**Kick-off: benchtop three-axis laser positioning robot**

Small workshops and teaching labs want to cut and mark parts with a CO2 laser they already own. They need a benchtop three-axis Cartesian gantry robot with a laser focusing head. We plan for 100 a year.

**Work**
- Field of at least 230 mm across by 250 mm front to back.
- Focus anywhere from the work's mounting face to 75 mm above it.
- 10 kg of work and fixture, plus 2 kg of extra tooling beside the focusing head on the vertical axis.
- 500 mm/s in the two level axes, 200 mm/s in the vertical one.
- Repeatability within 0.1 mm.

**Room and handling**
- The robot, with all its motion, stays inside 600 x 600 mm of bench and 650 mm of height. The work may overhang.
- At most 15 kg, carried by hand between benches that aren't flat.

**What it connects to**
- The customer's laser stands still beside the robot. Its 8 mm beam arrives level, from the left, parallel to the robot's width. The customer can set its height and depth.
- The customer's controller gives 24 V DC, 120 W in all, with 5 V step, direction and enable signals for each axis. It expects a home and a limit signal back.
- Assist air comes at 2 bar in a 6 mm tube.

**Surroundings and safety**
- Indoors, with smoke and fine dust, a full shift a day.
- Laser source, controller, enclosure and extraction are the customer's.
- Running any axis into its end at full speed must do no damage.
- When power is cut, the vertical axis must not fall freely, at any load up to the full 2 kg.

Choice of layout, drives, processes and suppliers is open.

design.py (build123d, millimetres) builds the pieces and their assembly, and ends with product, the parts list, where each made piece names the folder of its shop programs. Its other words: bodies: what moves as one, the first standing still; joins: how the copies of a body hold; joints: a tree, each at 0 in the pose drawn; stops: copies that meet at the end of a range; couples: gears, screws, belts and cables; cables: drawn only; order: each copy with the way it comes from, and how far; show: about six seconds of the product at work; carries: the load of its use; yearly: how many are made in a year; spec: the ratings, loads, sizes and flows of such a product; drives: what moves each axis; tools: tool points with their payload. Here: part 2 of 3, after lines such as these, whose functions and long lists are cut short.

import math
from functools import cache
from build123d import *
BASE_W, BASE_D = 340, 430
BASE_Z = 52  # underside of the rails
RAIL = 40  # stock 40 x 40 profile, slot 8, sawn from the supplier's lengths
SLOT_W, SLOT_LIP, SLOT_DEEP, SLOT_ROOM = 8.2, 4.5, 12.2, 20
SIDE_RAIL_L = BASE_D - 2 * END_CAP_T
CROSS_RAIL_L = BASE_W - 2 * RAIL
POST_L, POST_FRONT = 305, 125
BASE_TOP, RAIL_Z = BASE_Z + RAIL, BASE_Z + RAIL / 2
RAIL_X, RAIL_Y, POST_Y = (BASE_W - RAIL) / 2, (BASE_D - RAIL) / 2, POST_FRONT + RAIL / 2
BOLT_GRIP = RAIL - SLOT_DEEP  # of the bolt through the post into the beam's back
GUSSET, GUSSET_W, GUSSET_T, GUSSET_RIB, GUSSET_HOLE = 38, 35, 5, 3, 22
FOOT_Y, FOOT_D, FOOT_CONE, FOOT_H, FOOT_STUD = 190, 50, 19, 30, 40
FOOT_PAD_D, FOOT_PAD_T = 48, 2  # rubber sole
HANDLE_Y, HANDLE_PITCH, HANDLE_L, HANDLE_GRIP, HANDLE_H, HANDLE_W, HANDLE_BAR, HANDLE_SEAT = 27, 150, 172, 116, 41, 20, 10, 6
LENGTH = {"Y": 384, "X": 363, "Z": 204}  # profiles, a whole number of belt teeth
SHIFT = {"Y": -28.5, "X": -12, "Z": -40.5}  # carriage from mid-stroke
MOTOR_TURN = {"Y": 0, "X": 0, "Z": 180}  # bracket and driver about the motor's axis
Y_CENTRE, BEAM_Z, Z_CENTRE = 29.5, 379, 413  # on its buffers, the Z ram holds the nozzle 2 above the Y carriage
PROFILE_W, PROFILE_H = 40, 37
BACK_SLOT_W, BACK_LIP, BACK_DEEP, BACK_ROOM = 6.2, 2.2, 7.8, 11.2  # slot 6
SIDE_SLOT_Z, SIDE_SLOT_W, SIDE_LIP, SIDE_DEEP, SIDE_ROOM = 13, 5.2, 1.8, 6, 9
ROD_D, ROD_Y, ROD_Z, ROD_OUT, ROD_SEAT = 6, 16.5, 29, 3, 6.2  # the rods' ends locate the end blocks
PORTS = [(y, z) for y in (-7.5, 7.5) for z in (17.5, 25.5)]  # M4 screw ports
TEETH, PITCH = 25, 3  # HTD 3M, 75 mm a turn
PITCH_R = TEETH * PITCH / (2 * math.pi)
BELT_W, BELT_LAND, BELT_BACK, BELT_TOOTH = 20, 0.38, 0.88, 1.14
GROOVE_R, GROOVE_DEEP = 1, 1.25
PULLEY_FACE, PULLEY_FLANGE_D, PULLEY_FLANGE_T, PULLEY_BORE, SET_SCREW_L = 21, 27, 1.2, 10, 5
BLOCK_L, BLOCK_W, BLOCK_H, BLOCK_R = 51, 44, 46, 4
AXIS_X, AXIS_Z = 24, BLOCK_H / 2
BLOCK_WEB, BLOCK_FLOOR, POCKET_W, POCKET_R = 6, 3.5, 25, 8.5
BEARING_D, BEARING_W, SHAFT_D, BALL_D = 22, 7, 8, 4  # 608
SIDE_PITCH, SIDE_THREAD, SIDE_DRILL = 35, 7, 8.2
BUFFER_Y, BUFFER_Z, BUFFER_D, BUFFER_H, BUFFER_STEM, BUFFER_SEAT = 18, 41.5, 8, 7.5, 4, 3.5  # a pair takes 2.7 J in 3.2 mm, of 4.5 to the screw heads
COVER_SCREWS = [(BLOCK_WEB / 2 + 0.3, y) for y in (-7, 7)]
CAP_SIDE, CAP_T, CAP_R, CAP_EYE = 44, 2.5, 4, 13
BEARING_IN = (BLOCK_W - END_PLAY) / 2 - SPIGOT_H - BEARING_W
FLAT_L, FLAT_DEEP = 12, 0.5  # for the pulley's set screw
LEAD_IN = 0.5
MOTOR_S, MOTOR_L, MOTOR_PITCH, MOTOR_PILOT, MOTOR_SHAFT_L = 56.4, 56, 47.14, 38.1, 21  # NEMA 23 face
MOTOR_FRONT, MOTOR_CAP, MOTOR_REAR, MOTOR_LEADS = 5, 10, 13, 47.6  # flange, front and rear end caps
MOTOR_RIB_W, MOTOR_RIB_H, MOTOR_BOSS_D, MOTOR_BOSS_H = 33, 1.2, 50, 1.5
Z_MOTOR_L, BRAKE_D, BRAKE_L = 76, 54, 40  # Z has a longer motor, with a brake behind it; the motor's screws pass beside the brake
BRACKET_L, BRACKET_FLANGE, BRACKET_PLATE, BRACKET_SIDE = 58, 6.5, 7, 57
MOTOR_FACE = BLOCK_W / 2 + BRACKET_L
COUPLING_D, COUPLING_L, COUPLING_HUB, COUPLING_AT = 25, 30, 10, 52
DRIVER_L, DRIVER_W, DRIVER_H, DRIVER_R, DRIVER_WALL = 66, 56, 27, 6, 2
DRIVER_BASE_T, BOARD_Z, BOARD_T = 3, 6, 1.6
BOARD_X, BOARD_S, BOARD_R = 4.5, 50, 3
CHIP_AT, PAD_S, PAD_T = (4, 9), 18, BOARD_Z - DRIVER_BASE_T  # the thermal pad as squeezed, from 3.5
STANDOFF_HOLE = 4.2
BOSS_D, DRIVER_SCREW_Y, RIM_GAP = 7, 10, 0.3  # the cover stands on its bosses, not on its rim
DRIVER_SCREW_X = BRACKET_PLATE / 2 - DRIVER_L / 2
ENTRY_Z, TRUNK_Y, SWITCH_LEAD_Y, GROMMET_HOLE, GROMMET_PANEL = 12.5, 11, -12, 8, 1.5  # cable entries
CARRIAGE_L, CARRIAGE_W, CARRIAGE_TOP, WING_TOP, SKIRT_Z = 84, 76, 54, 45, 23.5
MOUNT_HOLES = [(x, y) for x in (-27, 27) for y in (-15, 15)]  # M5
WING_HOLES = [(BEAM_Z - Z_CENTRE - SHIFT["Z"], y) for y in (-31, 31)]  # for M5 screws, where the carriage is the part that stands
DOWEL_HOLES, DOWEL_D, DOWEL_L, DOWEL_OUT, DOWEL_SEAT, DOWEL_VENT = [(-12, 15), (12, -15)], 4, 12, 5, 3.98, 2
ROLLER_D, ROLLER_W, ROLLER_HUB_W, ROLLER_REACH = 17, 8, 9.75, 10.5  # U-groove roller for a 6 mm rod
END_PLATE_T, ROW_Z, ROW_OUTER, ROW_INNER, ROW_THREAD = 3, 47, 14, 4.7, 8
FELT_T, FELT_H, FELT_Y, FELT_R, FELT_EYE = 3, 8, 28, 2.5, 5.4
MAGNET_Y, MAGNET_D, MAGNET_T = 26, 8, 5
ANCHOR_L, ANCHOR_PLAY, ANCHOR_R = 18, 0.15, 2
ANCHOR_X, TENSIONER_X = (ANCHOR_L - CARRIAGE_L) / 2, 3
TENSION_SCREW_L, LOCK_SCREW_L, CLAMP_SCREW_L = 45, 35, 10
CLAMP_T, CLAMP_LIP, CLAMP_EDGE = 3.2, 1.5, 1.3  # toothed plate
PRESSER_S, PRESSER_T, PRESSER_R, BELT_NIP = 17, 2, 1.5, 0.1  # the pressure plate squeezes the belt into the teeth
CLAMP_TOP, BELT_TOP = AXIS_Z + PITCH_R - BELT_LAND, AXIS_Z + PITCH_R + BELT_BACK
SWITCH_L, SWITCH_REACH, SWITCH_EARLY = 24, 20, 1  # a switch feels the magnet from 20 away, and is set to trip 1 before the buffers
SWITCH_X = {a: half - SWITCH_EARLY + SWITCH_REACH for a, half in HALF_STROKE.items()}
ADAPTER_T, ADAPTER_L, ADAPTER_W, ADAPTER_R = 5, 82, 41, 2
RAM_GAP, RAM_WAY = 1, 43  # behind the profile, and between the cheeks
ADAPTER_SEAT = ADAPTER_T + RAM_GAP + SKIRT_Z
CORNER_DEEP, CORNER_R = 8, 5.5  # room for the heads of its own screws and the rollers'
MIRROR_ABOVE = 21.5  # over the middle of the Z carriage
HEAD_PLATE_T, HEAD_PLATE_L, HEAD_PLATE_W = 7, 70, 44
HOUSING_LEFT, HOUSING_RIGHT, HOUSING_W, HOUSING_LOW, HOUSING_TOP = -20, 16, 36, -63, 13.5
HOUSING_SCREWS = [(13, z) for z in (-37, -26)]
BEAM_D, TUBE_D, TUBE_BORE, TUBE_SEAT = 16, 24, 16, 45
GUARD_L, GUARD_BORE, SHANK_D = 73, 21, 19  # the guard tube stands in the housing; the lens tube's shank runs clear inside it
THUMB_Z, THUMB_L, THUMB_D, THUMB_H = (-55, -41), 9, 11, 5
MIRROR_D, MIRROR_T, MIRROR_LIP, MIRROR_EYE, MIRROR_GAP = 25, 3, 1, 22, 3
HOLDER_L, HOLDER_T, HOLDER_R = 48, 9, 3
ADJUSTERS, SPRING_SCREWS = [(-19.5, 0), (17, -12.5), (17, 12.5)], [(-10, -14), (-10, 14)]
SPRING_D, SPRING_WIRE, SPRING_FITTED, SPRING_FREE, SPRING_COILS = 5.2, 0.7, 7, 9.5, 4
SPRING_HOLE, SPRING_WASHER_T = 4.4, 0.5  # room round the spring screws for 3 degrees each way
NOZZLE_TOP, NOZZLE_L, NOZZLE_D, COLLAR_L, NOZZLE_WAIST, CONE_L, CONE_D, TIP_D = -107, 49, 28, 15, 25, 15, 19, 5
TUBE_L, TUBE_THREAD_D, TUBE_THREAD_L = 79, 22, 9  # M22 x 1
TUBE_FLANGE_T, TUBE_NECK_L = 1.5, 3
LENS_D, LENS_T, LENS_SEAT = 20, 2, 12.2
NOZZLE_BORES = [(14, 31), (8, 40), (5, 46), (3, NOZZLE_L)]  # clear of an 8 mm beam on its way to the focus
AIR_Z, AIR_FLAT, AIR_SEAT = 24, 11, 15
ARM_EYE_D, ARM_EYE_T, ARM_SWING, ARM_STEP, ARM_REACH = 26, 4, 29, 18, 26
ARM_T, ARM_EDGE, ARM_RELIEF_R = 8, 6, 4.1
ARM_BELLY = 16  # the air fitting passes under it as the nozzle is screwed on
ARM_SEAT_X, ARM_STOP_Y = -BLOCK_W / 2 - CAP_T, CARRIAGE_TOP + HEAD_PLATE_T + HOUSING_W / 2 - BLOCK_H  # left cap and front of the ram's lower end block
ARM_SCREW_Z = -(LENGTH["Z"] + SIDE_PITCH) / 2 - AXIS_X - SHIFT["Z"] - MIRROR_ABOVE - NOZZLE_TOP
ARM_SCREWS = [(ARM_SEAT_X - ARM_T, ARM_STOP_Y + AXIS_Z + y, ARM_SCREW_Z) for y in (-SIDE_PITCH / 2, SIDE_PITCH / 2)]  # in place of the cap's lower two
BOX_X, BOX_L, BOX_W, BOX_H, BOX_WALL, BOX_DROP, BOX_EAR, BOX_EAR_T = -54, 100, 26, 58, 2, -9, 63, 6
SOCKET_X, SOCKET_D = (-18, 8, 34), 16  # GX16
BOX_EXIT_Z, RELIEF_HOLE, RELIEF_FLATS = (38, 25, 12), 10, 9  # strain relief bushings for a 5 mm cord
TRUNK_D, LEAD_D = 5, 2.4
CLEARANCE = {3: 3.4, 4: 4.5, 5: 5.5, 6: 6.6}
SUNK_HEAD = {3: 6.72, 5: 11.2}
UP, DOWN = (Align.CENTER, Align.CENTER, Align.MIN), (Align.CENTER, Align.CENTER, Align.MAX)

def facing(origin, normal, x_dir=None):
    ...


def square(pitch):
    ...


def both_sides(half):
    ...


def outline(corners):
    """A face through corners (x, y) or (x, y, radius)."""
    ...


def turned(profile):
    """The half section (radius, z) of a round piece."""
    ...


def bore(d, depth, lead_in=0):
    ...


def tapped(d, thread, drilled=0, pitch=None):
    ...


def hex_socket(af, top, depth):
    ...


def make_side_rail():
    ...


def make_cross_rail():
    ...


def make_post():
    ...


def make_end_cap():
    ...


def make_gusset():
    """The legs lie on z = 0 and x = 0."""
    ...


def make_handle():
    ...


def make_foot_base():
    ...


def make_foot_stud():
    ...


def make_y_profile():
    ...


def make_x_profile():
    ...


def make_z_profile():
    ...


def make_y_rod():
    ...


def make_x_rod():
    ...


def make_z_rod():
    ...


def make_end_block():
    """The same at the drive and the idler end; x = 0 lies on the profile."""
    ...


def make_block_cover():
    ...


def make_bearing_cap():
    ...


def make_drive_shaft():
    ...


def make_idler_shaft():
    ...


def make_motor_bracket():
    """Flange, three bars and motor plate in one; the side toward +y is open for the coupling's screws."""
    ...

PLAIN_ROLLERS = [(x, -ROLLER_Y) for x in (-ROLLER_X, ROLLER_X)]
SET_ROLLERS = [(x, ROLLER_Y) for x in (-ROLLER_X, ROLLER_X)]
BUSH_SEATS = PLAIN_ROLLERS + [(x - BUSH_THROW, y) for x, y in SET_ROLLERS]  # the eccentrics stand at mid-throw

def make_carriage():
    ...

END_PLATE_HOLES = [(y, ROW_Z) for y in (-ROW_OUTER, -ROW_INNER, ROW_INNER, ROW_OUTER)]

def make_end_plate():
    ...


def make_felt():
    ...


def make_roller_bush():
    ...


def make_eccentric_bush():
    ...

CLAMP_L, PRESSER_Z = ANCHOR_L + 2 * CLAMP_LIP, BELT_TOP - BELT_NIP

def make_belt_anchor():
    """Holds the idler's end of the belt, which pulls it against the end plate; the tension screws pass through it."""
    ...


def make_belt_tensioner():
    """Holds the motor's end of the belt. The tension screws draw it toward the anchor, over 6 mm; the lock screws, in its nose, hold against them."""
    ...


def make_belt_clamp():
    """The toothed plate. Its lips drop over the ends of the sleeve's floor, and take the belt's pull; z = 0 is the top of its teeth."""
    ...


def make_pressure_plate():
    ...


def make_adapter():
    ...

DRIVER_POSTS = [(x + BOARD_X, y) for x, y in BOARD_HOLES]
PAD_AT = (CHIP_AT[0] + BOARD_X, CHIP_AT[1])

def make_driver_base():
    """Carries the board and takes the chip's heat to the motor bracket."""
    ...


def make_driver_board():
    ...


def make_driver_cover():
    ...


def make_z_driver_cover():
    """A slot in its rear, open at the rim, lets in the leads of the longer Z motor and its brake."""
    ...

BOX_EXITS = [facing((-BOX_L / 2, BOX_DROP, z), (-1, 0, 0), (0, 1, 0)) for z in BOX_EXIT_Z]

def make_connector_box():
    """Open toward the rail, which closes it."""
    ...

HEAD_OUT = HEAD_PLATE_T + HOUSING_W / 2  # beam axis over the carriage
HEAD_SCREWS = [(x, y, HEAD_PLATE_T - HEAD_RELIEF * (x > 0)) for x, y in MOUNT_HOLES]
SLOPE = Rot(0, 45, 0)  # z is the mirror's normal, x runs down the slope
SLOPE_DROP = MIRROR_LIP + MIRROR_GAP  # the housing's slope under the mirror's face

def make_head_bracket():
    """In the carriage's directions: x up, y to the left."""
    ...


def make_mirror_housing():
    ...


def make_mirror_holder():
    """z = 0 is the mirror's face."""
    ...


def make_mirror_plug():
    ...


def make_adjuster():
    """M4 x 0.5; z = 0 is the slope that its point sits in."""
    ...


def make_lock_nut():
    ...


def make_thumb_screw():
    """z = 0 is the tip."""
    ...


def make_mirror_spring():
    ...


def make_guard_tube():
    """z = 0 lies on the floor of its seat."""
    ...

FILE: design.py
@cache
def make_lens_tube():
    """z = 0 is the nozzle's top; the nozzle draws the flange down on the arm's eye."""
    flange, outer, thread = TUBE_D / 2, SHANK_D / 2, TUBE_THREAD_D / 2
    neck, top = ARM_EYE_T - TUBE_NECK_L, ARM_EYE_T + TUBE_FLANGE_T
    with BuildPart() as tube:
        revolve(turned([(TUBE_BORE / 2, -TUBE_THREAD_L), (thread - 0.8, -TUBE_THREAD_L), (thread - 0.8, 2.5 - TUBE_THREAD_L), (thread, 3.3 - TUBE_THREAD_L), (thread, -2), (thread - 0.8, -2), (thread - 0.8, neck),
                        (thread - 0.02, neck), (thread - 0.02, ARM_EYE_T), (flange, ARM_EYE_T), (flange, top),
                        (outer, top), (outer, TUBE_L - LEAD_IN), (outer - LEAD_IN, TUBE_L), (TUBE_BORE / 2, TUBE_L)]), Axis.Z)
    return tube.part


def swung(across, along):
    """A point of the arm's slanted part, which runs from the beam to the end block's corner."""
    return tuple(Vector(across, along).rotate(Axis.Z, ARM_SWING))[:2]


ARM_R, ARM_LEFT, ARM_BACK, ARM_LOW = ARM_EYE_D / 2, ARM_SEAT_X - ARM_T, ARM_SCREWS[1][1] + ARM_EDGE, ARM_SCREW_Z - ARM_EDGE
ARM_ELBOW = (swung(-ARM_R, 0)[0] - ARM_LEFT) / math.sin(math.radians(ARM_SWING))
ARM_LEG = [(ARM_LEFT, ARM_STOP_Y), (ARM_LEFT, ARM_BACK, 2), (ARM_SEAT_X, ARM_BACK), (ARM_SEAT_X, ARM_STOP_Y)]
ARM_PLAN = [swung(-ARM_R, 0), swung(-ARM_R, ARM_ELBOW), *ARM_LEG[1:], (-POCKET_W / 2 - 0.5, ARM_STOP_Y), swung(ARM_R, ARM_REACH), swung(ARM_R, 0)]


@cache
def make_nozzle_arm():
    """Carries lens tube and nozzle on the ram. Its leg lies on the bearing cap, and its shoulder on the end block's front sets it square."""
    with BuildPart() as arm:
        extrude(outline(ARM_PLAN), amount=ARM_EYE_T, dir=(0, 0, 1))
        Cylinder(ARM_R, ARM_EYE_T, align=UP)
        extrude(outline([swung(-ARM_R, ARM_STEP), *ARM_PLAN[1:-1], swung(ARM_R, ARM_STEP)]), amount=ARM_BELLY, dir=(0, 0, -1))
        extrude(outline(ARM_LEG), amount=-ARM_LOW, dir=(0, 0, -1))
        with Locations((ARM_SEAT_X + ARM_RELIEF_R, ARM_STOP_Y, ARM_EYE_T)):
            bore(2 * ARM_RELIEF_R, ARM_EYE_T - ARM_LOW)
        with Locations((0, 0, ARM_EYE_T)):
            bore(TUBE_THREAD_D, ARM_EYE_T, 0.3)
        with Locations(*[facing(at, (-1, 0, 0)) for at in ARM_SCREWS]):
            bore(CLEARANCE[4], ARM_T)
    return arm.part


NOZZLE_SIDE = [(NOZZLE_D / 2 - 1, 0), (NOZZLE_D / 2, -1), (NOZZLE_D / 2, 1.5 - COLLAR_L), (NOZZLE_WAIST / 2, -COLLAR_L), (NOZZLE_WAIST / 2, CONE_L + 2 - NOZZLE_L),
               (CONE_D / 2, CONE_L - NOZZLE_L), (TIP_D / 2, -NOZZLE_L)]


@cache
def make_nozzle():
    with BuildPart() as nozzle:
        revolve(turned([(0, 0), *NOZZLE_SIDE, (0, -NOZZLE_L)]), Axis.Z)
        tapped(TUBE_THREAD_D, TUBE_THREAD_L - 1.5, TUBE_THREAD_L + 0.2, pitch=1)
        bore(LENS_D + 0.2, LENS_SEAT)
        for d, depth in NOZZLE_BORES:
            bore(d, depth)
        with Locations(facing((AIR_FLAT, 0, -AIR_Z), (1, 0, 0))):
            Cylinder(AIR_SEAT / 2, 5, align=UP, mode=Mode.SUBTRACT)
            tapped(5, AIR_FLAT)
    return nozzle.part


# ================================================================ bought parts
def shank(d, length):
    tip = 0.11 * d
    return [(0, -length), (d / 2 - tip, -length), (d / 2, tip - length)]


@cache
def cap_screw(d, length):
    head, key = {3: (5.5, 2.5), 4: (7, 3), 5: (8.5, 4), 6: (10, 5)}[d]
    with BuildPart() as screw:
        revolve(turned([*shank(d, length), (d / 2, 0), (head / 2, 0), (head / 2, 0.9 * d), (head / 2 - 0.09 * d, d), (0, d)]), Axis.Z)
        hex_socket(key, d, 0.55 * d)
    return screw.part


@cache
def button_screw(d, length):
    head, key = {3: (5.7, 2), 4: (7.6, 2.5), 5: (9.5, 3)}[d]
    with BuildPart() as screw:
        with BuildSketch(Plane.XZ):
            with BuildLine():
                Polyline((0.4 * d, 0.55 * d), (0, 0.55 * d), *shank(d, length), (d / 2, 0), (head / 2, 0), (head / 2, 0.08 * d))
                RadiusArc((head / 2, 0.08 * d), (0.4 * d, 0.55 * d), -d)
            make_face()
        revolve(axis=Axis.Z)
        hex_socket(key, 0.55 * d, 0.33 * d)
    return screw.part


@cache
def sunk_screw(d, length):
    with BuildPart() as screw:
        revolve(turned([*shank(d, length), (d / 2, (d - SUNK_HEAD[d]) / 2), (SUNK_HEAD[d] / 2, 0), (0, 0)]), Axis.Z)
        hex_socket({3: 2, 5: 3}[d], 0, 0.44 * d)
    return screw.part


@cache
def flange_bolt(length):
    """DIN 6921 M6; its flange bridges a gusset's slot."""
    d, af, head, flange, edge = 6, 10, 6.6, 14.2, 1.1
    with BuildPart() as bolt:
        with BuildSketch():
            RegularPolygon(af / 2, 6, major_radius=False)
        extrude(amount=head)
        revolve(turned([(0, 0), (0.58 * af, 0), (0.58 * af, head - 0.6), (0.475 * af, head), (0, head)]), Axis.Z, mode=Mode.INTERSECT)
        revolve(turned([*shank(d, length), (d / 2, 0), (flange / 2, 0), (flange / 2, edge), (af / 2 - 0.2, 2), (0, 2)]), Axis.Z)
    return bolt.part


@cache
def ring(inner, outer, width, edge=0):
    with BuildPart() as part:
        Cylinder(outer / 2, width, align=UP)
        if edge:
            chamfer(part.edges().filter_by(GeomType.CIRCLE), edge)
        if inner:
            Cylinder(inner / 2, width, align=UP, mode=Mode.SUBTRACT)
    return part.part


@cache
def hex_nut(d, af, height):
    with BuildPart() as nut:
        with BuildSketch():
            RegularPolygon(af / 2, 6, major_radius=False)
        extrude(amount=height)
        revolve(turned([(d / 2, 0), (af / 2, 0), (af * 0.58, 0.12 * height), (af * 0.58, 0.88 * height), (af / 2, height), (d / 2, height)]), Axis.Z, mode=Mode.INTERSECT)
    return nut.part


@cache
def slot_nut(slot, thread):
    """z = 0 bears under the slot's lips; the slot runs along x. A sprung ball on the slot's floor keeps it where it is put."""
    length, end, width, thick, neck, rib, ball, room = {8: (22, 8, 13.5, 6.4, 7.8, 1.2, 3.5, SLOT_DEEP - SLOT_LIP), 6: (17, 6, 10.6, 4.4, 5.9, 0.9, 3, BACK_DEEP - BACK_LIP)}[slot]
    with BuildPart() as nut:
        section = both_sides([(neck / 2, rib), (neck / 2, 0), (width / 2, 0), (width / 2, -0.62 * thick), (width / 2 - 0.38 * thick, -thick)])
        extrude(Plane.YZ.offset(-end) * outline(section), amount=length, dir=(1, 0, 0))
        with Locations((length - end - ball / 2 - 0.6, 0, ball / 2 - room)):
            Sphere(ball / 2)
        Cylinder(thread / 2, 4 * thick, mode=Mode.SUBTRACT)
    return nut.part


@cache
def make_pulley():
    with BuildPart() as pulley:
        with BuildSketch():
            Circle(PITCH_R - BELT_LAND)
            with PolarLocations(PITCH_R - BELT_LAND, TEETH, start_angle=90):
                SlotOverall(2 * GROOVE_DEEP, 2 * GROOVE_R, mode=Mode.SUBTRACT)
        extrude(amount=PULLEY_FACE / 2, both=True)
        with Locations(*[(0, 0, side * (PULLEY_FACE + PULLEY_FLANGE_T) / 2) for side in (-1, 1)]):
            Cylinder(PULLEY_FLANGE_D / 2, PULLEY_FLANGE_T)
        Cylinder(PULLEY_BORE / 2, 2 * PULLEY_FACE, mode=Mode.SUBTRACT)
        with Locations(facing((0, PITCH_R, 0), (0, 1, 0))):
            tapped(4, PITCH_R)
    return pulley.part


@cache
def set_screw(d, length):
    with BuildPart() as screw:
        revolve(turned([*shank(d, length), (d / 2, 0), (0, 0)]), Axis.Z)
        hex_socket(d / 2, 0, 0.39 * d)
    return screw.part


BELT_GAP = TENSIONER_X - ANCHOR_X - CLAMP_L


@cache
def belt(axis):
    span = LENGTH[axis] + 2 * AXIS_X
    half = span + TEETH * PITCH / 2

    def point(run, out):
        way, run = (1, run % (2 * half)) if run % (2 * half) < half else (-1, run % (2 * half) - half)
        turn, r = max(run - span, 0) / PITCH_R, PITCH_R + out
        return way * (min(run, span) - span / 2 + r * math.sin(turn)), way * r * math.cos(turn)

    tooth = [(-0.92, 0), (-0.44, BELT_TOOTH), (0.44, BELT_TOOTH), (0.92, 0)]
    with BuildPart() as part:
        with BuildSketch(mode=Mode.PRIVATE) as back:
            SlotCenterToCenter(span, 2 * (PITCH_R + BELT_BACK))
        teeth = Wire.make_polygon([point(k * PITCH + along, -BELT_LAND - deep) for k in range(round(2 * half / PITCH)) for along, deep in tooth])
        extrude(Pos(0, 0, -BELT_W / 2) * Face(back.sketch_local.wire(), [teeth]), amount=BELT_W, dir=(0, 0, 1), clean=False)
    return part.part


@cache
def make_bearing_inner_ring():
    with BuildPart() as inner:
        add(ring(SHAFT_D, 12.5, BEARING_W))
        with Locations((0, 0, BEARING_W / 2)):
            Torus((SHAFT_D + BEARING_D) / 4, BALL_D / 2 + 0.02, mode=Mode.SUBTRACT)
    return inner.part


@cache
def make_bearing_outer_ring():
    with BuildPart() as outer:
        add(ring(13, BEARING_D, BEARING_W, 0.3))
        with Locations((0, 0, BEARING_W / 2)):
            Torus((SHAFT_D + BEARING_D) / 4, BALL_D / 2)
    return outer.part


@cache
def make_roller_tyre():
    with BuildPart() as tyre:
        Cylinder(ROLLER_D / 2, ROLLER_W)
        Torus(ROLLER_REACH + 0.1, ROD_D / 2 + 0.11, mode=Mode.SUBTRACT)
        Cylinder(4.1, ROLLER_W, mode=Mode.SUBTRACT)
    return tyre.part


@cache
def make_coupling_hub():
    """A slit clamping hub with three jaws; z = 0 is the coupling's middle."""
    jaw = COUPLING_L / 2 - COUPLING_HUB
    with BuildPart() as hub:
        with Locations((0, 0, jaw)):
            Cylinder(COUPLING_D / 2, COUPLING_HUB, align=UP)
        chamfer(hub.edges().sort_by(Axis.Z)[-1], LEAD_IN)
        with Locations((0, 0, 1 - jaw)):
            with PolarLocations(0, 3, start_angle=15):
                revolve_jaw = Solid.revolve(turned([(6, 0), (COUPLING_D / 2, 0), (COUPLING_D / 2, 2 * jaw - 1), (6, 2 * jaw - 1)]).face(), 30, Axis.Z)
                add(revolve_jaw)
        Cylinder(SHAFT_D / 2, COUPLING_L, mode=Mode.SUBTRACT)
        with Locations((0, 0, jaw)):
            Box(COUPLING_D, 0.8, COUPLING_HUB, align=(Align.MIN, Align.CENTER, Align.MIN), mode=Mode.SUBTRACT)
        with Locations(facing((8, 4, jaw + COUPLING_HUB / 2), (0, 1, 0))):
            Cylinder(3, COUPLING_D, align=UP, mode=Mode.SUBTRACT)
            tapped(3, 14)
            bore(CLEARANCE[3], 4)
    return hub.part


@cache
def make_coupling_spider():
    jaw = COUPLING_L / 2 - COUPLING_HUB
    with BuildPart() as spider:
        Cylinder(5.9, 2 * jaw)
        with PolarLocations(0, 6, start_angle=-15):
            add(Solid.revolve(turned([(5, -jaw), (COUPLING_D / 2, -jaw), (COUPLING_D / 2, jaw), (5, jaw)]).face(), 30, Axis.Z))
        Cylinder(SHAFT_D / 2 + 0.5, 2 * jaw, mode=Mode.SUBTRACT)
    return spider.part


@cache
def motor_section(screw_room):
    with BuildSketch() as section:
        Rectangle(MOTOR_S, MOTOR_S)
        chamfer(section.vertices(), 4)
        if screw_room:
            with PolarLocations(0, 4):
                add(outline([(MOTOR_RIB_W / 2, MOTOR_S / 2), (MOTOR_RIB_W / 2 + MOTOR_RIB_H, MOTOR_S / 2 - MOTOR_RIB_H), (MOTOR_S / 2 - MOTOR_RIB_H, MOTOR_S / 2 - MOTOR_RIB_H),
                             (MOTOR_S / 2 - MOTOR_RIB_H, MOTOR_RIB_W / 2 + MOTOR_RIB_H), (MOTOR_S / 2, MOTOR_RIB_W / 2), (MOTOR_S / 2, MOTOR_S / 2)]), mode=Mode.SUBTRACT)
            with PolarLocations(MOTOR_PITCH / math.sqrt(2) + 5, 4, start_angle=45):
                SlotCenterToCenter(10, 9.6, mode=Mode.SUBTRACT)
    return section.sketch


@cache
def make_motor_caps(length=MOTOR_L):
    """The flange's face lies on z = 0; the leads leave at -y."""
    with BuildPart() as caps:
        extrude(motor_section(False), amount=-MOTOR_FRONT)
        extrude(motor_section(True), amount=-MOTOR_CAP)
        Cylinder(MOTOR_PILOT / 2, 1.6, align=UP)
        with Locations((0, 0, 1.6)):
            bore(SHAFT_D + 0.2, MOTOR_FRONT + 0.6)
        with Locations(*square(MOTOR_PITCH)):
            bore(5.1, MOTOR_FRONT)
        extrude(Plane.XY.offset(MOTOR_BOSS_H - length) * motor_section(True), amount=MOTOR_REAR - MOTOR_BOSS_H)
        with Locations((0, 0, -length)):
            Cone(MOTOR_BOSS_D / 2 - 0.5, MOTOR_BOSS_D / 2, MOTOR_BOSS_H, align=UP)
        with Locations((0, -MOTOR_S / 2, MOTOR_L - MOTOR_LEADS - length)):
            Box(7.5, 4, 3, mode=Mode.SUBTRACT)
    return caps.part


@cache
def make_motor_stator(length=MOTOR_L):
    with BuildPart() as stator:
        extrude(Plane.XY.offset(-MOTOR_CAP) * motor_section(True), amount=MOTOR_CAP + MOTOR_REAR - length)
    return stator.part


@cache
def make_motor_shaft():
    with BuildPart() as shaft:
        with Locations((0, 0, MOTOR_SHAFT_L)):
            Cylinder(SHAFT_D / 2, MOTOR_SHAFT_L + MOTOR_FRONT - 1.2, align=DOWN)
        chamfer(shaft.edges().sort_by(Axis.Z)[-1], LEAD_IN)
        with Locations((0, SHAFT_D / 2, MOTOR_SHAFT_L)):
            Box(SHAFT_D, 2 * FLAT_DEEP, 15, align=DOWN, mode=Mode.SUBTRACT)
    return shaft.part


@cache
def make_buffer():
    with BuildPart() as buffer:
        revolve(turned([(0, 0.2 - BUFFER_SEAT), (BUFFER_STEM / 2 + 0.04, 0.2 - BUFFER_SEAT), (BUFFER_STEM / 2 + 0.04, 0), (BUFFER_D / 2, 0), (BUFFER_D / 2 - 0.5, BUFFER_H, 1), (0, BUFFER_H)]), Axis.Z)
    return buffer.part


@cache
def make_thermal_pad():
    with BuildPart() as pad:
        Box(PAD_S, PAD_S, PAD_T, align=UP)
    return pad.part


@cache
def make_switch():
    """Drops into the side slot, where its own screw wedges it; z = 0 is the profile's face."""
    with BuildPart() as switch:
        Box(SWITCH_L, SIDE_SLOT_W, SIDE_DEEP, align=DOWN)
    return switch.part


@cache
def make_grommet():
    """z = 0 is the panel's outer face."""
    eye, hole, rim, panel = TRUNK_D / 2, GROMMET_HOLE / 2, GROMMET_HOLE / 2 + 2, GROMMET_PANEL
    with BuildPart() as part:
        revolve(turned([(eye, 1.8), (rim, 1.8, 0.7), (rim, 0), (hole, 0), (hole, -panel), (rim, -panel), (rim, -panel - 1.8, 0.7), (eye, -panel - 1.8)]), Axis.Z)
    return part.part


@cache
def make_strain_relief():
    eye, hole, barb = TRUNK_D / 2, RELIEF_HOLE / 2 - 0.1, -BOX_WALL - 0.1
    with BuildPart() as bushing:
        revolve(turned([(eye, 0), (hole, 0), (hole, barb), (hole + 0.6, barb), (hole - 0.8, -8.4), (eye, -8.4)]), Axis.Z)
        Box(2 * RELIEF_HOLE, RELIEF_FLATS - 0.2, 20, mode=Mode.INTERSECT)
        with BuildSketch():
            Circle(6.5)
            Rectangle(13, RELIEF_FLATS + 2.4, mode=Mode.INTERSECT)
            Circle(eye, mode=Mode.SUBTRACT)
        extrude(amount=5.6)
    return bushing.part


@cache
def make_socket():
    """GX16 panel socket with 8 pins and a keyway; z = 0 is the panel's back."""
    r = SOCKET_D / 2
    with BuildPart() as socket:
        revolve(turned([(0, -7.5), (r, -7.5), (r, -2.5), (9.5, -2.5), (9.5, 0), (r, 0), (r, 11.1), (r - 0.4, 11.5), (6.6, 11.5), (6.6, 1), (0, 1)]), Axis.Z)
        with Locations((0, 6.6, 1)):
            Box(2.2, 1.2, 11, align=UP, mode=Mode.SUBTRACT)
        with Locations((0, 0, -12)):
            Cylinder(0.5, 21.5, align=UP)
            with PolarLocations(3.8, 7):
                Cylinder(0.5, 21.5, align=UP)
    return socket.part


@cache
def cable_clip(slot, lip, foot, cables, across=False):
    """Turns a quarter into a slot along x; its tie is drawn tight round the cables, which run along the slot or across it. z = 0 is the profile's face."""
    with BuildPart() as clip:
        with BuildSketch(Plane.XZ if across else Plane.YZ):
            with Locations((0, 5)):
                RectangleRounded(16, 10, 2)
                SlotOverall(cables * TRUNK_D + 0.2, TRUNK_D, mode=Mode.SUBTRACT)
        extrude(amount=slot / 2 - 0.1, both=True)
        with BuildSketch(Plane.YZ):
            Rectangle(slot - 0.2, lip, align=(Align.CENTER, Align.MAX))
            with Locations((0, -lip - 1.25)):
                Rectangle(foot, 2.5)
        extrude(amount=slot / 2 - 0.1, both=True)
    return clip.part


@cache
def make_lens():
    with BuildPart() as lens:
        with BuildSketch(Plane.XZ):
            with BuildLine():
                Polyline((0, LENS_T + 0.7), (0, 0), (LENS_D / 2, 0), (LENS_D / 2, LENS_T - 0.05))
                TangentArc((0, LENS_T + 0.7), (LENS_D / 2, LENS_T - 0.05), tangent=(1, 0))
            make_face()
        revolve(axis=Axis.Z)
    return lens.part


@cache
def make_lens_seal():
    with BuildPart() as seal:
        Torus(9.25, 0.75)
    return seal.part


@cache
def make_air_fitting():
    with BuildPart() as body:
        revolve(turned([(0, -4), (2.5, -4), (2.5, 0), (5.9, 0), (5.9, 16.4), (5.3, 17), (0, 17)]), Axis.Z)
        with BuildSketch():
            RegularPolygon(6, 6, major_radius=False)
        extrude(amount=5)
        with Locations((0, 0, 17)):
            bore(8, 5)
            bore(6.2, 14.5)
            bore(2.5, 21)
        with Locations((0, 0, 13)):
            bore(9, 1)
    return body.part


@cache
def make_air_collar():
    with BuildPart() as collar:
        revolve(turned([(3.1, 12), (4.5, 12), (4.5, 13), (4, 13), (4, 18), (5.8, 18), (5.8, 20, 0.5), (3.1, 20)]), Axis.Z)
    return collar.part


# ================================================================ places
AXES = "YXZ"
FLIP, ABOUT = Rot(180, 0, 0), Rot(0, 0, 180)
ALONG_X = Location(Plane.YZ)  # a piece's z along x, its x across and its y up
MODULE = {"Y": facing((0, Y_CENTRE, BASE_TOP), (0, 0, 1), (0, 1, 0)),
          "X": facing((0, POST_FRONT, BEAM_Z), (0, -1, 0), (1, 0, 0)),
          "Z": facing((SHIFT["X"], POST_FRONT - CARRIAGE_TOP - ADAPTER_T - RAM_GAP, Z_CENTRE), (0, -1, 0), (0, 0, 1))}
CARRIAGE = {a: MODULE[a] * Pos(SHIFT[a], 0, 0) for a in AXES}
PULLEY = {(a, end): MODULE[a] * Location((end * (LENGTH[a] / 2 + AXIS_X), 0, AXIS_Z), (90, 0, 0)) for a in AXES for end in (1, -1)}  # z toward the motor
MOUNT = {a: PULLEY[a, 1] * Rot(0, 0, MOTOR_TURN[a]) for a in AXES}
DRIVER = {a: MOUNT[a] * facing((BRACKET_SIDE / 2, 0, MOTOR_FACE - BRACKET_PLATE + DRIVER_L / 2), (1, 0, 0), (0, 0, 1)) for a in AXES}
HEAD = Pos((CARRIAGE["Z"] * Pos(MIRROR_ABOVE, 0, CARRIAGE_TOP + HEAD_OUT)).position)
MIRROR, NOZZLE = HEAD * SLOPE, HEAD * Pos(0, 0, NOZZLE_TOP)
BOX = facing((BOX_X, BASE_D / 2, RAIL_Z), (0, 1, 0), (-1, 0, 0))


def on(frames, *places):
    return [frame * place for frame in frames for place in places]


def spots(points, z, turn=Location()):
    return [Pos(x, y, z) * turn for x, y in points]


def nuts_under(screws, clamped, lip):
    return on(screws, Pos(0, 0, -clamped - lip))


modules, carriages, pulleys, mounts, drivers = (list(d.values()) for d in (MODULE, CARRIAGE, PULLEY, MOUNT, DRIVER))
blocks = [MODULE[a] * turn * Pos(LENGTH[a] / 2, 0, 0) for a in AXES for turn in (Location(), ABOUT)]
carriage_ends = on(carriages, Location(), ABOUT)
holders = on(carriages, Pos(TENSIONER_X, 0, 0), Pos(ANCHOR_X, 0, 0) * ABOUT)
end_plates = on(carriage_ends, Pos(CARRIAGE_L / 2, 0, 0) * ALONG_X)
caps = [PULLEY[a, end] * side * Pos(0, 0, BLOCK_W / 2) for a in AXES for end, side in ((1, FLIP), (-1, FLIP), (-1, Location()))]
bearings = on(pulleys, Pos(0, 0, BEARING_IN), FLIP * Pos(0, 0, BEARING_IN))
rollers = on(carriages, *spots(PLAIN_ROLLERS + SET_ROLLERS, ROD_Z))
motors = on(mounts, Pos(0, 0, MOTOR_FACE) * FLIP * Rot(0, 0, 90))
hubs = on(mounts, Pos(0, 0, COUPLING_AT), Pos(0, 0, COUPLING_AT) * FLIP)
rods = {a: on([MODULE[a]], *[Pos(0, y, ROD_Z) * ALONG_X for y in (-ROD_Y, ROD_Y)]) for a in AXES}
belts = {a: [MODULE[a] * Location((0, 0, AXIS_Z), (90, 0, 0))] for a in AXES}
SIGNS = [(x, y) for x in (-1, 1) for y in (-1, 1)]
feet = [Pos(x * RAIL_X, y * FOOT_Y, 0) for x, y in SIGNS]
handles = [facing((x * BASE_W / 2, HANDLE_Y, RAIL_Z), (x, 0, 0), (0, 1, 0)) for x in (-1, 1)]
frame_gussets = ([facing((x * CROSS_RAIL_L / 2, y * (RAIL_Y - RAIL / 2), RAIL_Z), (0, -y, 0), (-x, 0, 0)) for x, y in SIGNS]
                 + [facing((x * RAIL_X, POST_Y + y * RAIL / 2, BASE_TOP), (0, 0, 1), (0, y, 0)) for x, y in SIGNS])
module_gussets = ([facing((0, y * (RAIL_Y - RAIL / 2), BASE_TOP), (0, 0, -1), (0, -y, 0)) for y in (-1, 1)]
                  + [facing((x * CROSS_RAIL_L / 2, POST_FRONT, BEAM_Z), (0, 1, 0), (-x, 0, 0)) for x in (-1, 1)])
FIRST_LEG, SECOND_LEG = Pos(GUSSET_HOLE, 0, GUSSET_T), facing((GUSSET_T, 0, GUSSET_HOLE), (1, 0, 0), (0, 0, 1))
ACROSS = Rot(0, 0, 90)
gusset_screws = on(frame_gussets, FIRST_LEG, SECOND_LEG) + on(module_gussets, Pos(0, 0, RAIL / 2 - GUSSET_HOLE) * SECOND_LEG * ACROSS)
module_screws = on(module_gussets, FIRST_LEG)

handle_screws = on(handles, *spots([(-HANDLE_PITCH / 2, 0), (HANDLE_PITCH / 2, 0)], HANDLE_SEAT))
box_screws = on([BOX, BOX * ABOUT], Pos(-BOX_EAR, 0, BOX_EAR_T))
beam_bolts = [facing((x * RAIL_X, POST_FRONT + BOLT_GRIP, BEAM_Z), (0, 1, 0), (1, 0, 0)) for x in (-1, 1)]
adapter = CARRIAGE["X"] * Pos(0, 0, CARRIAGE_TOP)
head_bracket = CARRIAGE["Z"] * Pos(0, 0, CARRIAGE_TOP)
arm_screws = on([NOZZLE], *[facing(at, (-1, 0, 0)) for at in ARM_SCREWS])
cap_screws = [at for at in on(caps, *spots(square(SIDE_PITCH), CAP_T)) if all((at.position - longer.position).length > 2 * ARM_T for longer in arm_screws)]
air_port = NOZZLE * facing((AIR_FLAT, 0, -AIR_Z), (1, 0, 0))
HOLDER_TOP = HOLDER_T - MIRROR_LIP
POST_CLIPS, Z_CLIP = (170, 250, 335), 501  # heights

PLACES = {
    "Side rail": [Location((x * RAIL_X, 0, RAIL_Z), (0, 0, 90)) for x in (-1, 1)],
    "Cross rail": [Pos(0, y * RAIL_Y, RAIL_Z) for y in (-1, 1)],
    "Post": [Pos(x * RAIL_X, POST_Y, BASE_TOP) for x in (-1, 1)],
    "End cap": [facing((x * RAIL_X, y * SIDE_RAIL_L / 2, RAIL_Z), (0, y, 0), (1, 0, 0)) for x, y in SIGNS] + [Pos(x * RAIL_X, POST_Y, BASE_TOP + POST_L) for x in (-1, 1)],
    "Gusset": frame_gussets + module_gussets,
    "Gusset screw": gusset_screws,
    "Gusset nut": nuts_under(gusset_screws, GUSSET_T, SLOT_LIP),
    "Module screw": module_screws,
    "Beam bolt": beam_bolts,
    "Module nut": nuts_under(module_screws, GUSSET_T, BACK_LIP) + nuts_under(beam_bolts, BOLT_GRIP, BACK_LIP),
    "Handle": handles,
    "Rail screw": handle_screws + box_screws,
    "Rail nut": nuts_under(handle_screws, HANDLE_SEAT, SLOT_LIP) + nuts_under(box_screws, BOX_EAR_T, SLOT_LIP),
    "Foot pad": feet,
    "Foot base": feet,
    "Foot stud": feet,
    "Foot slot nut": on(feet, Pos(0, 0, BASE_Z + SLOT_LIP) * FLIP * ACROSS),
    "Foot washer": on(feet, Pos(0, 0, BASE_Z) * FLIP),
    "Foot lock nut": on(feet, Pos(0, 0, BASE_Z - 1.6) * FLIP),
    "Connector box": [BOX],
    "Socket": on([BOX], *spots([(x, BOX_DROP) for x in SOCKET_X], BOX_H - BOX_WALL)),
    "Socket nut": on([BOX], *spots([(x, BOX_DROP) for x in SOCKET_X], BOX_H)),
    "Strain relief": on([BOX], *BOX_EXITS),
    "Post clip": [facing((RAIL_X, POST_FRONT + RAIL, z), (0, 1, 0), (0, 0, 1)) for z in POST_CLIPS],
    "Module clip": [MODULE["Z"] * Pos(Z_CLIP - Z_CENTRE, 0, 0) * FLIP],
    **{f"{a} profile": [MODULE[a]] for a in AXES},
    **{f"{a} rod": rods[a] for a in AXES},
    **{f"{a} belt": belts[a] for a in AXES},
    "Switch": [MODULE[a] * facing((end * SWITCH_X[a], -end * PROFILE_W / 2, SIDE_SLOT_Z), (0, -end, 0), (1, 0, 0)) for a in AXES for end in (1, -1)],
    "End block": blocks,
    "Block screw": on(blocks, *[Pos(BLOCK_WEB, y, z) * ALONG_X for y, z in PORTS]),
    "Buffer": on(blocks, *[facing((0, y, BUFFER_Z), (-1, 0, 0)) for y in (-BUFFER_Y, BUFFER_Y)]),
    "Block cover": blocks,
    "Cover screw": on(blocks, *spots(COVER_SCREWS, BLOCK_H)),
    "Pulley": pulleys,
    "Pulley set screw": on(pulleys, facing((0, PULLEY_BORE / 2 - FLAT_DEEP + SET_SCREW_L, 0), (0, 1, 0))),
    "Drive shaft": pulleys[0::2],
    "Idler shaft": pulleys[1::2],
    "Bearing inner ring": bearings,
    "Bearing outer ring": bearings,
    "Bearing cap": caps,
    "Cap screw": cap_screws,
    "Motor bracket": on(mounts, Pos(0, 0, BLOCK_W / 2)),
    "Bracket screw": on(mounts, *spots(square(SIDE_PITCH), BLOCK_W / 2 + BRACKET_FLANGE)),
    "Coupling hub": hubs,
    "Coupling spider": hubs[0::2],
    "Coupling screw": on(hubs, facing((8, 4, (COUPLING_L - COUPLING_HUB) / 2), (0, 1, 0))),
    "Motor caps": motors[:2],
    "Z motor caps": motors[2:],
    "Motor stator": motors[:2],
    "Z motor stator": motors[2:],
    "Motor shaft": motors[:2],
    "Z motor shaft": motors[2:],
    "Z brake": on(motors[2:], Pos(0, 0, -Z_MOTOR_L - BRAKE_L)),
    "Motor screw": on(mounts, *spots(square(MOTOR_PITCH), MOTOR_FACE + MOTOR_FRONT)),
    "Driver base": drivers,
    "Standoff": on(drivers, *spots(DRIVER_POSTS, 0)),
    "Base screw": on(drivers, *spots([(DRIVER_SCREW_X, -DRIVER_SCREW_Y), (DRIVER_SCREW_X, DRIVER_SCREW_Y)], DRIVER_BASE_T)),
    "Thermal pad": on(drivers, *spots([PAD_AT], DRIVER_BASE_T)),
    "Driver board": on(drivers, Pos(BOARD_X, 0, BOARD_Z)),
    "Driver cover": drivers[:2],
    "Z driver cover": drivers[2:],
    "Driver grommet": on(drivers, *[facing((DRIVER_WALL - GROMMET_PANEL - DRIVER_L / 2, y, ENTRY_Z), (-1, 0, 0)) for y in (TRUNK_Y, SWITCH_LEAD_Y)]),
    "Driver screw": on(drivers, *spots(DRIVER_POSTS, DRIVER_H)),
    "Carriage": carriages,
    "Magnet": on(carriages, *spots([(0, -MAGNET_Y), (0, MAGNET_Y)], SKIRT_Z)),
    "Roller tyre": rollers,
    "Roller hub": on(rollers, Pos(0, 0, -ROLLER_HUB_W / 2)),
    "Roller washer": on(rollers, Pos(0, 0, ROLLER_HUB_W / 2)),
    "Roller screw": on(rollers, Pos(0, 0, -ROLLER_HUB_W / 2) * FLIP),
    "Roller bush": on(carriages, *spots(BUSH_SEATS[:2], WING_TOP)),
    "Eccentric bush": on(carriages, *spots(BUSH_SEATS[2:], WING_TOP)),
    "Felt": on(end_plates, Pos(0, 0, -FELT_T), Rot(0, 180, 0)),
    "End plate": end_plates,
    "End plate screw": on(end_plates, *spots(END_PLATE_HOLES[0::3], END_PLATE_T)),
    "Tension screw": on(end_plates[1::2], *spots(END_PLATE_HOLES[1:3], END_PLATE_T)),
    "Lock screw": on(end_plates[0::2], *spots(END_PLATE_HOLES[1:3], END_PLATE_T)),
    "Belt anchor": holders[1::2],
    "Belt tensioner": holders[0::2],
    "Belt clamp": on(holders, Pos(0, 0, CLAMP_TOP)),
    "Pressure plate": on(holders, Pos(0, 0, PRESSER_Z)),
    "Clamp screw": on(holders, Pos(0, 0, PRESSER_Z + PRESSER_T + CLAMP_SCREW_L)),
    "Dowel": on([adapter, head_bracket], *spots(DOWEL_HOLES, DOWEL_OUT - DOWEL_L)),
    "Adapter": [adapter],
    "Adapter screw": on([adapter], *spots(MOUNT_HOLES, ADAPTER_SEAT - CORNER_DEEP)) + on([CARRIAGE["Z"]], *spots(WING_HOLES, WING_TOP)),
    "Head bracket": [head_bracket],
    "Head screw": on([head_bracket], *[Pos(at) for at in HEAD_SCREWS]),
    "Mirror housing": [HEAD],
    "Housing screw": on([HEAD], *[Pos(HEAD_PLATE_W / 2, y, z) * ALONG_X for y, z in HOUSING_SCREWS]),
    "Mirror holder": [MIRROR],
    "Mirror": [MIRROR],
    "Mirror plug": [MIRROR * Pos(0, 0, MIRROR_T)],
    "Adjuster": on([MIRROR], *spots(ADJUSTERS, -SLOPE_DROP)),
    "Lock nut": on([MIRROR], *spots(ADJUSTERS, HOLDER_TOP)),
    "Spring washer": on([MIRROR], *spots(SPRING_SCREWS, HOLDER_TOP)),
    "Mirror spring": on([MIRROR], *spots(SPRING_SCREWS, HOLDER_TOP + SPRING_WASHER_T)),
    "Spring screw": on([MIRROR], *spots(SPRING_SCREWS, HOLDER_TOP + SPRING_WASHER_T + SPRING_FITTED)),
    "Thumb screw": on([HEAD], *[facing((0, 0.02 - TUBE_D / 2, z), (0, -1, 0)) for z in THUMB_Z]),
    "Guard tube": [HEAD * Pos(0, 0, HOUSING_LOW + TUBE_SEAT)],
    "Nozzle arm": [NOZZLE],
    "Arm screw": arm_screws,
    "Lens tube": [NOZZLE],
    "Nozzle": [NOZZLE],
    "Lens": [NOZZLE * Pos(0, 0, -LENS_SEAT)],
    "Lens seal": [NOZZLE * Pos(0, 0, (LENS_T - LENS_SEAT - TUBE_THREAD_L) / 2)],
    "Air fitting": [air_port],
    "Air collar": [air_port],
}

if __name__ == "__main__":
    assembly = Compound(children=[
        *[at * make_side_rail() for at in PLACES["Side rail"]],  # Side rail
        *[at * make_cross_rail() for at in PLACES["Cross rail"]],  # Cross rail
        *[at * make_post() for at in PLACES["Post"]],  # Post
        *[at * make_end_cap() for at in PLACES["End cap"]],  # End cap
        *[at * make_gusset() for at in PLACES["Gusset"]],  # Gusset
        *[at * flange_bolt(16) for at in PLACES["Gusset screw"]],  # Gusset screw
        *[at * slot_nut(8, 6) for at in PLACES["Gusset nut"]],  # Gusset nut
        *[at * flange_bolt(12) for at in PLACES["Module screw"]],  # Module screw
        *[at * cap_screw(6, 35) for at in PLACES["Beam bolt"]],  # Beam bolt
        *[at * slot_nut(6, 6) for at in PLACES["Module nut"]],  # Module nut
        *[at * make_handle() for at in PLACES["Handle"]],  # Handle
        *[at * cap_screw(6, 16) for at in PLACES["Rail screw"]],  # Rail screw
        *[at * slot_nut(8, 6) for at in PLACES["Rail nut"]],  # Rail nut
        *[at * ring(0, FOOT_PAD_D, FOOT_PAD_T) for at in PLACES["Foot pad"]],  # Foot pad
        *[at * make_foot_base() for at in PLACES["Foot base"]],  # Foot base
        *[at * make_foot_stud() for at in PLACES["Foot stud"]],  # Foot stud
        *[at * slot_nut(8, 8) for at in PLACES["Foot slot nut"]],  # Foot slot nut
        *[at * ring(8.4, 16, 1.6) for at in PLACES["Foot washer"]],  # Foot washer
        *[at * hex_nut(8, 13, 6.8) for at in PLACES["Foot lock nut"]],  # Foot lock nut
        *[at * make_connector_box() for at in PLACES["Connector box"]],  # Connector box
        *[at * make_socket() for at in PLACES["Socket"]],  # Socket
        *[at * hex_nut(SOCKET_D, 18, 2) for at in PLACES["Socket nut"]],  # Socket nut
        *[at * make_strain_relief() for at in PLACES["Strain relief"]],  # Strain relief
        *[at * cable_clip(SLOT_W, SLOT_LIP, 13, 2) for at in PLACES["Post clip"]],  # Post clip
        *[at * cable_clip(BACK_SLOT_W, BACK_LIP, 10, 1, across=True) for at in PLACES["Module clip"]],  # Module clip
        *[at * make_y_profile() for at in PLACES["Y profile"]],  # Y profile
        *[at * make_x_profile() for at in PLACES["X profile"]],  # X profile
        *[at * make_z_profile() for at in PLACES["Z profile"]],  # Z profile
        *[at * make_y_rod() for at in PLACES["Y rod"]],  # Y rod
        *[at * make_x_rod() for at in PLACES["X rod"]],  # X rod
        *[at * make_z_rod() for at in PLACES["Z rod"]],  # Z rod
        *[at * belt("Y") for at in PLACES["Y belt"]],  # Y belt
        *[at * belt("X") for at in PLACES["X belt"]],  # X belt
        *[at * belt("Z") for at in PLACES["Z belt"]],  # Z belt
        *[at * make_switch() for at in PLACES["Switch"]],  # Switch
        *[at * make_end_block() for at in PLACES["End block"]],  # End block
        *[at * cap_screw(4, 16) for at in PLACES["Block screw"]],  # Block screw
        *[at * make_buffer() for at in PLACES["Buffer"]],  # Buffer
        *[at * make_block_cover() for at in PLACES["Block cover"]],  # Block cover
        *[at * button_screw(3, 8) for at in PLACES["Cover screw"]],  # Cover screw
        *[at * make_pulley() for at in PLACES["Pulley"]],  # Pulley
        *[at * set_screw(4, SET_SCREW_L) for at in PLACES["Pulley set screw"]],  # Pulley set screw
        *[at * make_drive_shaft() for at in PLACES["Drive shaft"]],  # Drive shaft
        *[at * make_idler_shaft() for at in PLACES["Idler shaft"]],  # Idler shaft
        *[at * make_bearing_inner_ring() for at in PLACES["Bearing inner ring"]],  # Bearing inner ring
        *[at * make_bearing_outer_ring() for at in PLACES["Bearing outer ring"]],  # Bearing outer ring
        *[at * make_bearing_cap() for at in PLACES["Bearing cap"]],  # Bearing cap
        *[at * button_screw(4, 8) for at in PLACES["Cap screw"]],  # Cap screw
        *[at * make_motor_bracket() for at in PLACES["Motor bracket"]],  # Motor bracket
        *[at * cap_screw(4, 12) for at in PLACES["Bracket screw"]],  # Bracket screw
        *[at * make_coupling_hub() for at in PLACES["Coupling hub"]],  # Coupling hub
        *[at * make_coupling_spider() for at in PLACES["Coupling spider"]],  # Coupling spider
        *[at * cap_screw(3, 10) for at in PLACES["Coupling screw"]],  # Coupling screw
        *[at * make_motor_caps() for at in PLACES["Motor caps"]],  # Motor caps
        *[at * make_motor_caps(Z_MOTOR_L) for at in PLACES["Z motor caps"]],  # Z motor caps
        *[at * make_motor_stator() for at in PLACES["Motor stator"]],  # Motor stator
        *[at * make_motor_stator(Z_MOTOR_L) for at in PLACES["Z motor stator"]],  # Z motor stator
        *[at * make_motor_shaft() for at in PLACES["Motor shaft"]],  # Motor shaft
        *[at * make_motor_shaft() for at in PLACES["Z motor shaft"]],  # Z motor shaft
        *[at * ring(0, BRAKE_D, BRAKE_L, 1) for at in PLACES["Z brake"]],  # Z brake
        *[at * cap_screw(4, 12) for at in PLACES["Motor screw"]],  # Motor screw
        *[at * make_driver_base() for at in PLACES["Driver base"]],  # Driver base
        *[at * ring(3, STANDOFF_HOLE, BOARD_Z) for at in PLACES["Standoff"]],  # Standoff
        *[at * button_screw(3, 8) for at in PLACES["Base screw"]],  # Base screw
        *[at * make_thermal_pad() for at in PLACES["Thermal pad"]],  # Thermal pad
        *[at * make_driver_board() for at in PLACES["Driver board"]],  # Driver board
        *[at * make_driver_cover() for at in PLACES["Driver cover"]],  # Driver cover
        *[at * make_z_driver_cover() for at in PLACES["Z driver cover"]],  # Z driver cover
        *[at * make_grommet() for at in PLACES["Driver grommet"]],  # Driver grommet
        *[at * sunk_screw(3, 25) for at in PLACES["Driver screw"]],  # Driver screw
        *[at * make_carriage() for at in PLACES["Carriage"]],  # Carriage
        *[at * ring(0, MAGNET_D, MAGNET_T, 0.15) for at in PLACES["Magnet"]],  # Magnet
        *[at * make_roller_tyre() for at in PLACES["Roller tyre"]],  # Roller tyre
        *[at * ring(5.05, 8, ROLLER_HUB_W) for at in PLACES["Roller hub"]],  # Roller hub
        *[at * ring(5.3, 10, 1) for at in PLACES["Roller washer"]],  # Roller washer
        *[at * button_screw(5, 25) for at in PLACES["Roller screw"]],  # Roller screw
        *[at * make_roller_bush() for at in PLACES["Roller bush"]],  # Roller bush
        *[at * make_eccentric_bush() for at in PLACES["Eccentric bush"]],  # Eccentric bush
        *[at * make_felt() for at in PLACES["Felt"]],  # Felt
        *[at * make_end_plate() for at in PLACES["End plate"]],  # End plate
        *[at * cap_screw(3, 10) for at in PLACES["End plate screw"]],  # End plate screw
        *[at * cap_screw(3, TENSION_SCREW_L) for at in PLACES["Tension screw"]],  # Tension screw
        *[at * cap_screw(3, LOCK_SCREW_L) for at in PLACES["Lock screw"]],  # Lock screw
        *[at * make_belt_tensioner() for at in PLACES["Belt tensioner"]],  # Belt tensioner
        *[at * make_belt_anchor() for at in PLACES["Belt anchor"]],  # Belt anchor
        *[at * make_belt_clamp() for at in PLACES["Belt clamp"]],  # Belt clamp
        *[at * make_pressure_plate() for at in PLACES["Pressure plate"]],  # Pressure plate
        *[at * set_screw(3, CLAMP_SCREW_L) for at in PLACES["Clamp screw"]],  # Clamp screw
        *[at * ring(0, DOWEL_D, DOWEL_L, 0.4) for at in PLACES["Dowel"]],  # Dowel
        *[at * make_adapter() for at in PLACES["Adapter"]],  # Adapter
        *[at * cap_screw(5, 30) for at in PLACES["Adapter screw"]],  # Adapter screw
        *[at * make_head_bracket() for at in PLACES["Head bracket"]],  # Head bracket
        *[at * sunk_screw(5, 16) for at in PLACES["Head screw"]],  # Head screw
        *[at * make_mirror_housing() for at in PLACES["Mirror housing"]],  # Mirror housing
        *[at * cap_screw(4, 12) for at in PLACES["Housing screw"]],  # Housing screw
        *[at * make_mirror_holder() for at in PLACES["Mirror holder"]],  # Mirror holder
        *[at * ring(0, MIRROR_D, MIRROR_T) for at in PLACES["Mirror"]],  # Mirror
        *[at * make_mirror_plug() for at in PLACES["Mirror plug"]],  # Mirror plug
        *[at * make_adjuster() for at in PLACES["Adjuster"]],  # Adjuster
        *[at * make_lock_nut() for at in PLACES["Lock nut"]],  # Lock nut
        *[at * ring(3.2, 7, SPRING_WASHER_T) for at in PLACES["Spring washer"]],  # Spring washer
        *[at * make_mirror_spring() for at in PLACES["Mirror spring"]],  # Mirror spring
        *[at * cap_screw(3, 25) for at in PLACES["Spring screw"]],  # Spring screw
        *[at * make_thumb_screw() for at in PLACES["Thumb screw"]],  # Thumb screw
        *[at * make_guard_tube() for at in PLACES["Guard tube"]],  # Guard tube
        *[at * make_nozzle_arm() for at in PLACES["Nozzle arm"]],  # Nozzle arm
        *[at * button_screw(4, 16) for at in PLACES["Arm screw"]],  # Arm screw
        *[at * make_lens_tube() for at in PLACES["Lens tube"]],  # Lens tube
        *[at * make_nozzle() for at in PLACES["Nozzle"]],  # Nozzle
        *[at * make_lens() for at in PLACES["Lens"]],  # Lens
        *[at * make_lens_seal() for at in PLACES["Lens seal"]],  # Lens seal
        *[at * make_air_fitting() for at in PLACES["Air fitting"]],  # Air fitting
        *[at * make_air_collar() for at in PLACES["Air collar"]],  # Air collar
    ])


# ================================================================ product
def copies(*pieces):
    return [f"{piece}-{k + 1}" for piece in pieces for k in range(len(PLACES[piece]))]


def pick(piece, *numbers):
    return [f"{piece}-{k}" for k in numbers]


def of(axis, *pieces):
    """The copies that belong to one module."""
    return [f"{piece}-{k + 1}" for piece in pieces for k in range(len(PLACES[piece])) if k // math.ceil(len(PLACES[piece]) / 3) == AXES.index(axis)]


def place(copy):
    piece, number = copy.rsplit("-", 1)
    return PLACES[piece][int(number) - 1]


def point(frame, at=(0, 0, 0)):
    return [round(v, 3) + 0.0 for v in (frame * Pos(at)).position]


def way(frame, along=(0, 0, 1)):
    return [round(v, 4) + 0.0 for v in ((frame * Pos(along)).position - frame.position).normalized()]


def put(names, travel, along=(0, 0, 1)):
    """Steps that bring copies in, each along its own direction."""
    steps = {}
    for name in names:
        steps.setdefault(tuple(way(place(name), along)), []).append(name)
    return [{"put": group, "from": list(side), "travel": travel} for side, group in steps.items()]


def together(names, travel, along=(0, 0, 1)):
    return [{"put": list(names), "from": way(place(names[0]), along), "travel": travel}]


def built(name, steps, frame, along, travel):
    return [{"group": name, "steps": steps}, {"put": ["@" + name], "from": way(frame, along), "travel": travel}]


def first(name):
    return [{"put": [name]}]


def own(axis, *pieces):
    """The same for pieces of which Z has a kind of its own."""
    return copies(*[f"Z {piece.lower()}" for piece in pieces]) if axis == "Z" else of(axis, *pieces)


MODULE_NUTS = {"Y": pick("Module nut", 1, 2), "X": pick("Module nut", 3, 4, 5, 6), "Z": []}
BACK, OUT, SIDE = (0, 0, -1), (1, 0, 0), (0, 1, 0)
CARRIAGE_ASIDE = 80


def winding(name, *legs):
    """A step of several straight moves, given from the copy's place outward and in its own directions."""
    return {"put": [name], "path": [[round(v, 3) + 0.0 for v in (place(name) * Pos(leg)).position - place(name).position] for leg in legs]}


def with_aside(steps, names, frame, run):
    """The same steps, while the named copies are pushed along the module by run."""
    shift = [round(run * v, 3) for v in way(frame, OUT)]
    return [step | {"aside": {name: shift for name in names}} for step in steps]


def placed(steps):
    return [name for step in steps for name in (placed(step["steps"]) if "group" in step else step["put"]) if name[0] != "@"]


def module_order(a):
    frame, length = MODULE[a], LENGTH[a]
    slid_in = copies(f"{a} rod") + MODULE_NUTS[a] + copies("Module clip") * (a == "Z")
    track = first(f"{a} profile-1") + [{"put": slid_in, "from": way(frame, OUT), "travel": length + 10}] + put(of(a, "Switch"), 10)
    carriage = first(*of(a, "Carriage")) + put(of(a, "Magnet"), 10, BACK) + put(of(a, "Roller bush", "Eccentric bush"), 15) + put(of(a, "Roller washer"), 20, BACK)
    for unit in zip(of(a, "Roller tyre"), of(a, "Roller hub")):
        carriage += together(unit, 20, BACK)
    if a != "Y":
        carriage += put(copies("Dowel")[:2] if a == "X" else copies("Dowel")[2:], 15)
    carriage = built(f"{a} carriage", carriage + put(of(a, "Roller screw"), 30), frame, (-1, 0, 0), length)
    for k, plate in enumerate(of(a, "End plate")):
        carriage += [{"put": of(a, "Felt")[2 * k:2 * k + 2], "from": way(place(plate)), "travel": length}]
    ends = []
    for k, block in enumerate(of(a, "End block")):
        ends += built(f"{a} block {k + 1}", first(block) + put(of(a, "Buffer")[2 * k:2 * k + 2], 8), place(block), OUT, 20)
    ends += put(of(a, "Block screw"), 50)
    bearings = list(zip(of(a, "Bearing outer ring"), of(a, "Bearing inner ring")))
    for k, (block, pulley, shaft) in enumerate(zip(of(a, "End block"), of(a, "Pulley"), of(a, "Drive shaft", "Idler shaft"))):
        # The shaft comes with its near bearing pressed on, and its collar stops the pulley
        ends += [{"put": [pulley], "from": way(place(block), OUT), "travel": 45}] + built(shaft + " with a bearing", first(shaft) + together(bearings[2 * k], 35), place(shaft), (0, 0, 1), 50)
        ends += together(bearings[2 * k + 1], 15)
    ends += put(of(a, "Pulley set screw"), 25) + put(of(a, "Bearing cap"), 10) + put(of(a, "Cap screw"), 12) + put(of(a, "Motor bracket"), 35) + put(of(a, "Bracket screw"), 60)
    # With the carriage pushed aside, the holders are laid in the open channel; the belt's ends are pushed in over the teeth, then the pressure plates over them
    clamps = []
    for holder, clamp in zip(of(a, "Belt tensioner", "Belt anchor"), of(a, "Belt clamp")):
        group, laid = built(f"{holder} with its plate", first(holder) + [winding(clamp, (0, 0, CLAMP_LIP + 0.1), (CLAMP_L + 5, 0, 0))], frame, (0, 0, 1), 25)
        clamps += [group] + with_aside([laid], placed(carriage), frame, CARRIAGE_ASIDE)
    clamps += [{"put": [f"{a} belt-1"], "in_place": "threaded"}]
    pressers = [winding(plate, (0.2 - ANCHOR_L, 0, 0), (0, 0, 20)) for plate in of(a, "Pressure plate")]
    clamps += with_aside(pressers + put(of(a, "Clamp screw"), 15), placed(carriage), frame, CARRIAGE_ASIDE)
    # The carriage is run over the holders and closed; the screws at its idler end go in with that end clear of its block
    closing = put(of(a, "End plate"), 35, SIDE) + put(of(a, "End plate screw")[:2], 15)
    closing += with_aside(put(of(a, "End plate screw")[2:], 15) + put(of(a, "Tension screw"), TENSION_SCREW_L + 5), placed(track + ends), frame, -CARRIAGE_ASIDE)
    steps = track + carriage + ends + clamps + closing + put(of(a, "Lock screw"), LOCK_SCREW_L + 5) + put(of(a, "Block cover"), 50) + put(of(a, "Cover screw"), 12)
    steps += built(f"{a} coupling", [{"put": of(a, "Coupling hub", "Coupling spider")}] + put(of(a, "Coupling screw"), 15), MOUNT[a], (0, 0, 1), 50)
    steps += together(own(a, "Motor caps", "Motor stator", "Motor shaft") + copies("Z brake") * (a == "Z"), 30, BACK) + put(of(a, "Motor screw"), 60)
    steps += built(f"{a} driver base", first(*of(a, "Driver base")) + put(of(a, "Standoff"), 10, BACK), DRIVER[a], (0, 0, 1), 10) + put(of(a, "Base screw"), 12) + put(of(a, "Thermal pad"), 10) + put(of(a, "Driver board"), 10)
    cover = first(*own(a, "Driver cover")) + put(of(a, "Driver grommet"), 8)
    return steps + built(f"{a} driver cover", cover, DRIVER[a], (0, 0, 1), 30) + put(of(a, "Driver screw"), 30)


def rail_with_nuts(rail, along, length):
    """A rail with the slot nuts that lie in it."""
    inverse = place(rail).inverse()
    inside = lambda p: all(abs(v - length / 2 * (k == along == 2)) < (length if k == along else RAIL) / 2 for k, v in enumerate(p))
    nuts = [n for n in copies("Gusset nut", "Rail nut", "Foot slot nut") if inside((inverse * place(n)).position)]
    return first(rail) + [{"put": nuts, "from": way(place(rail), [k == along for k in range(3)]), "travel": length}]
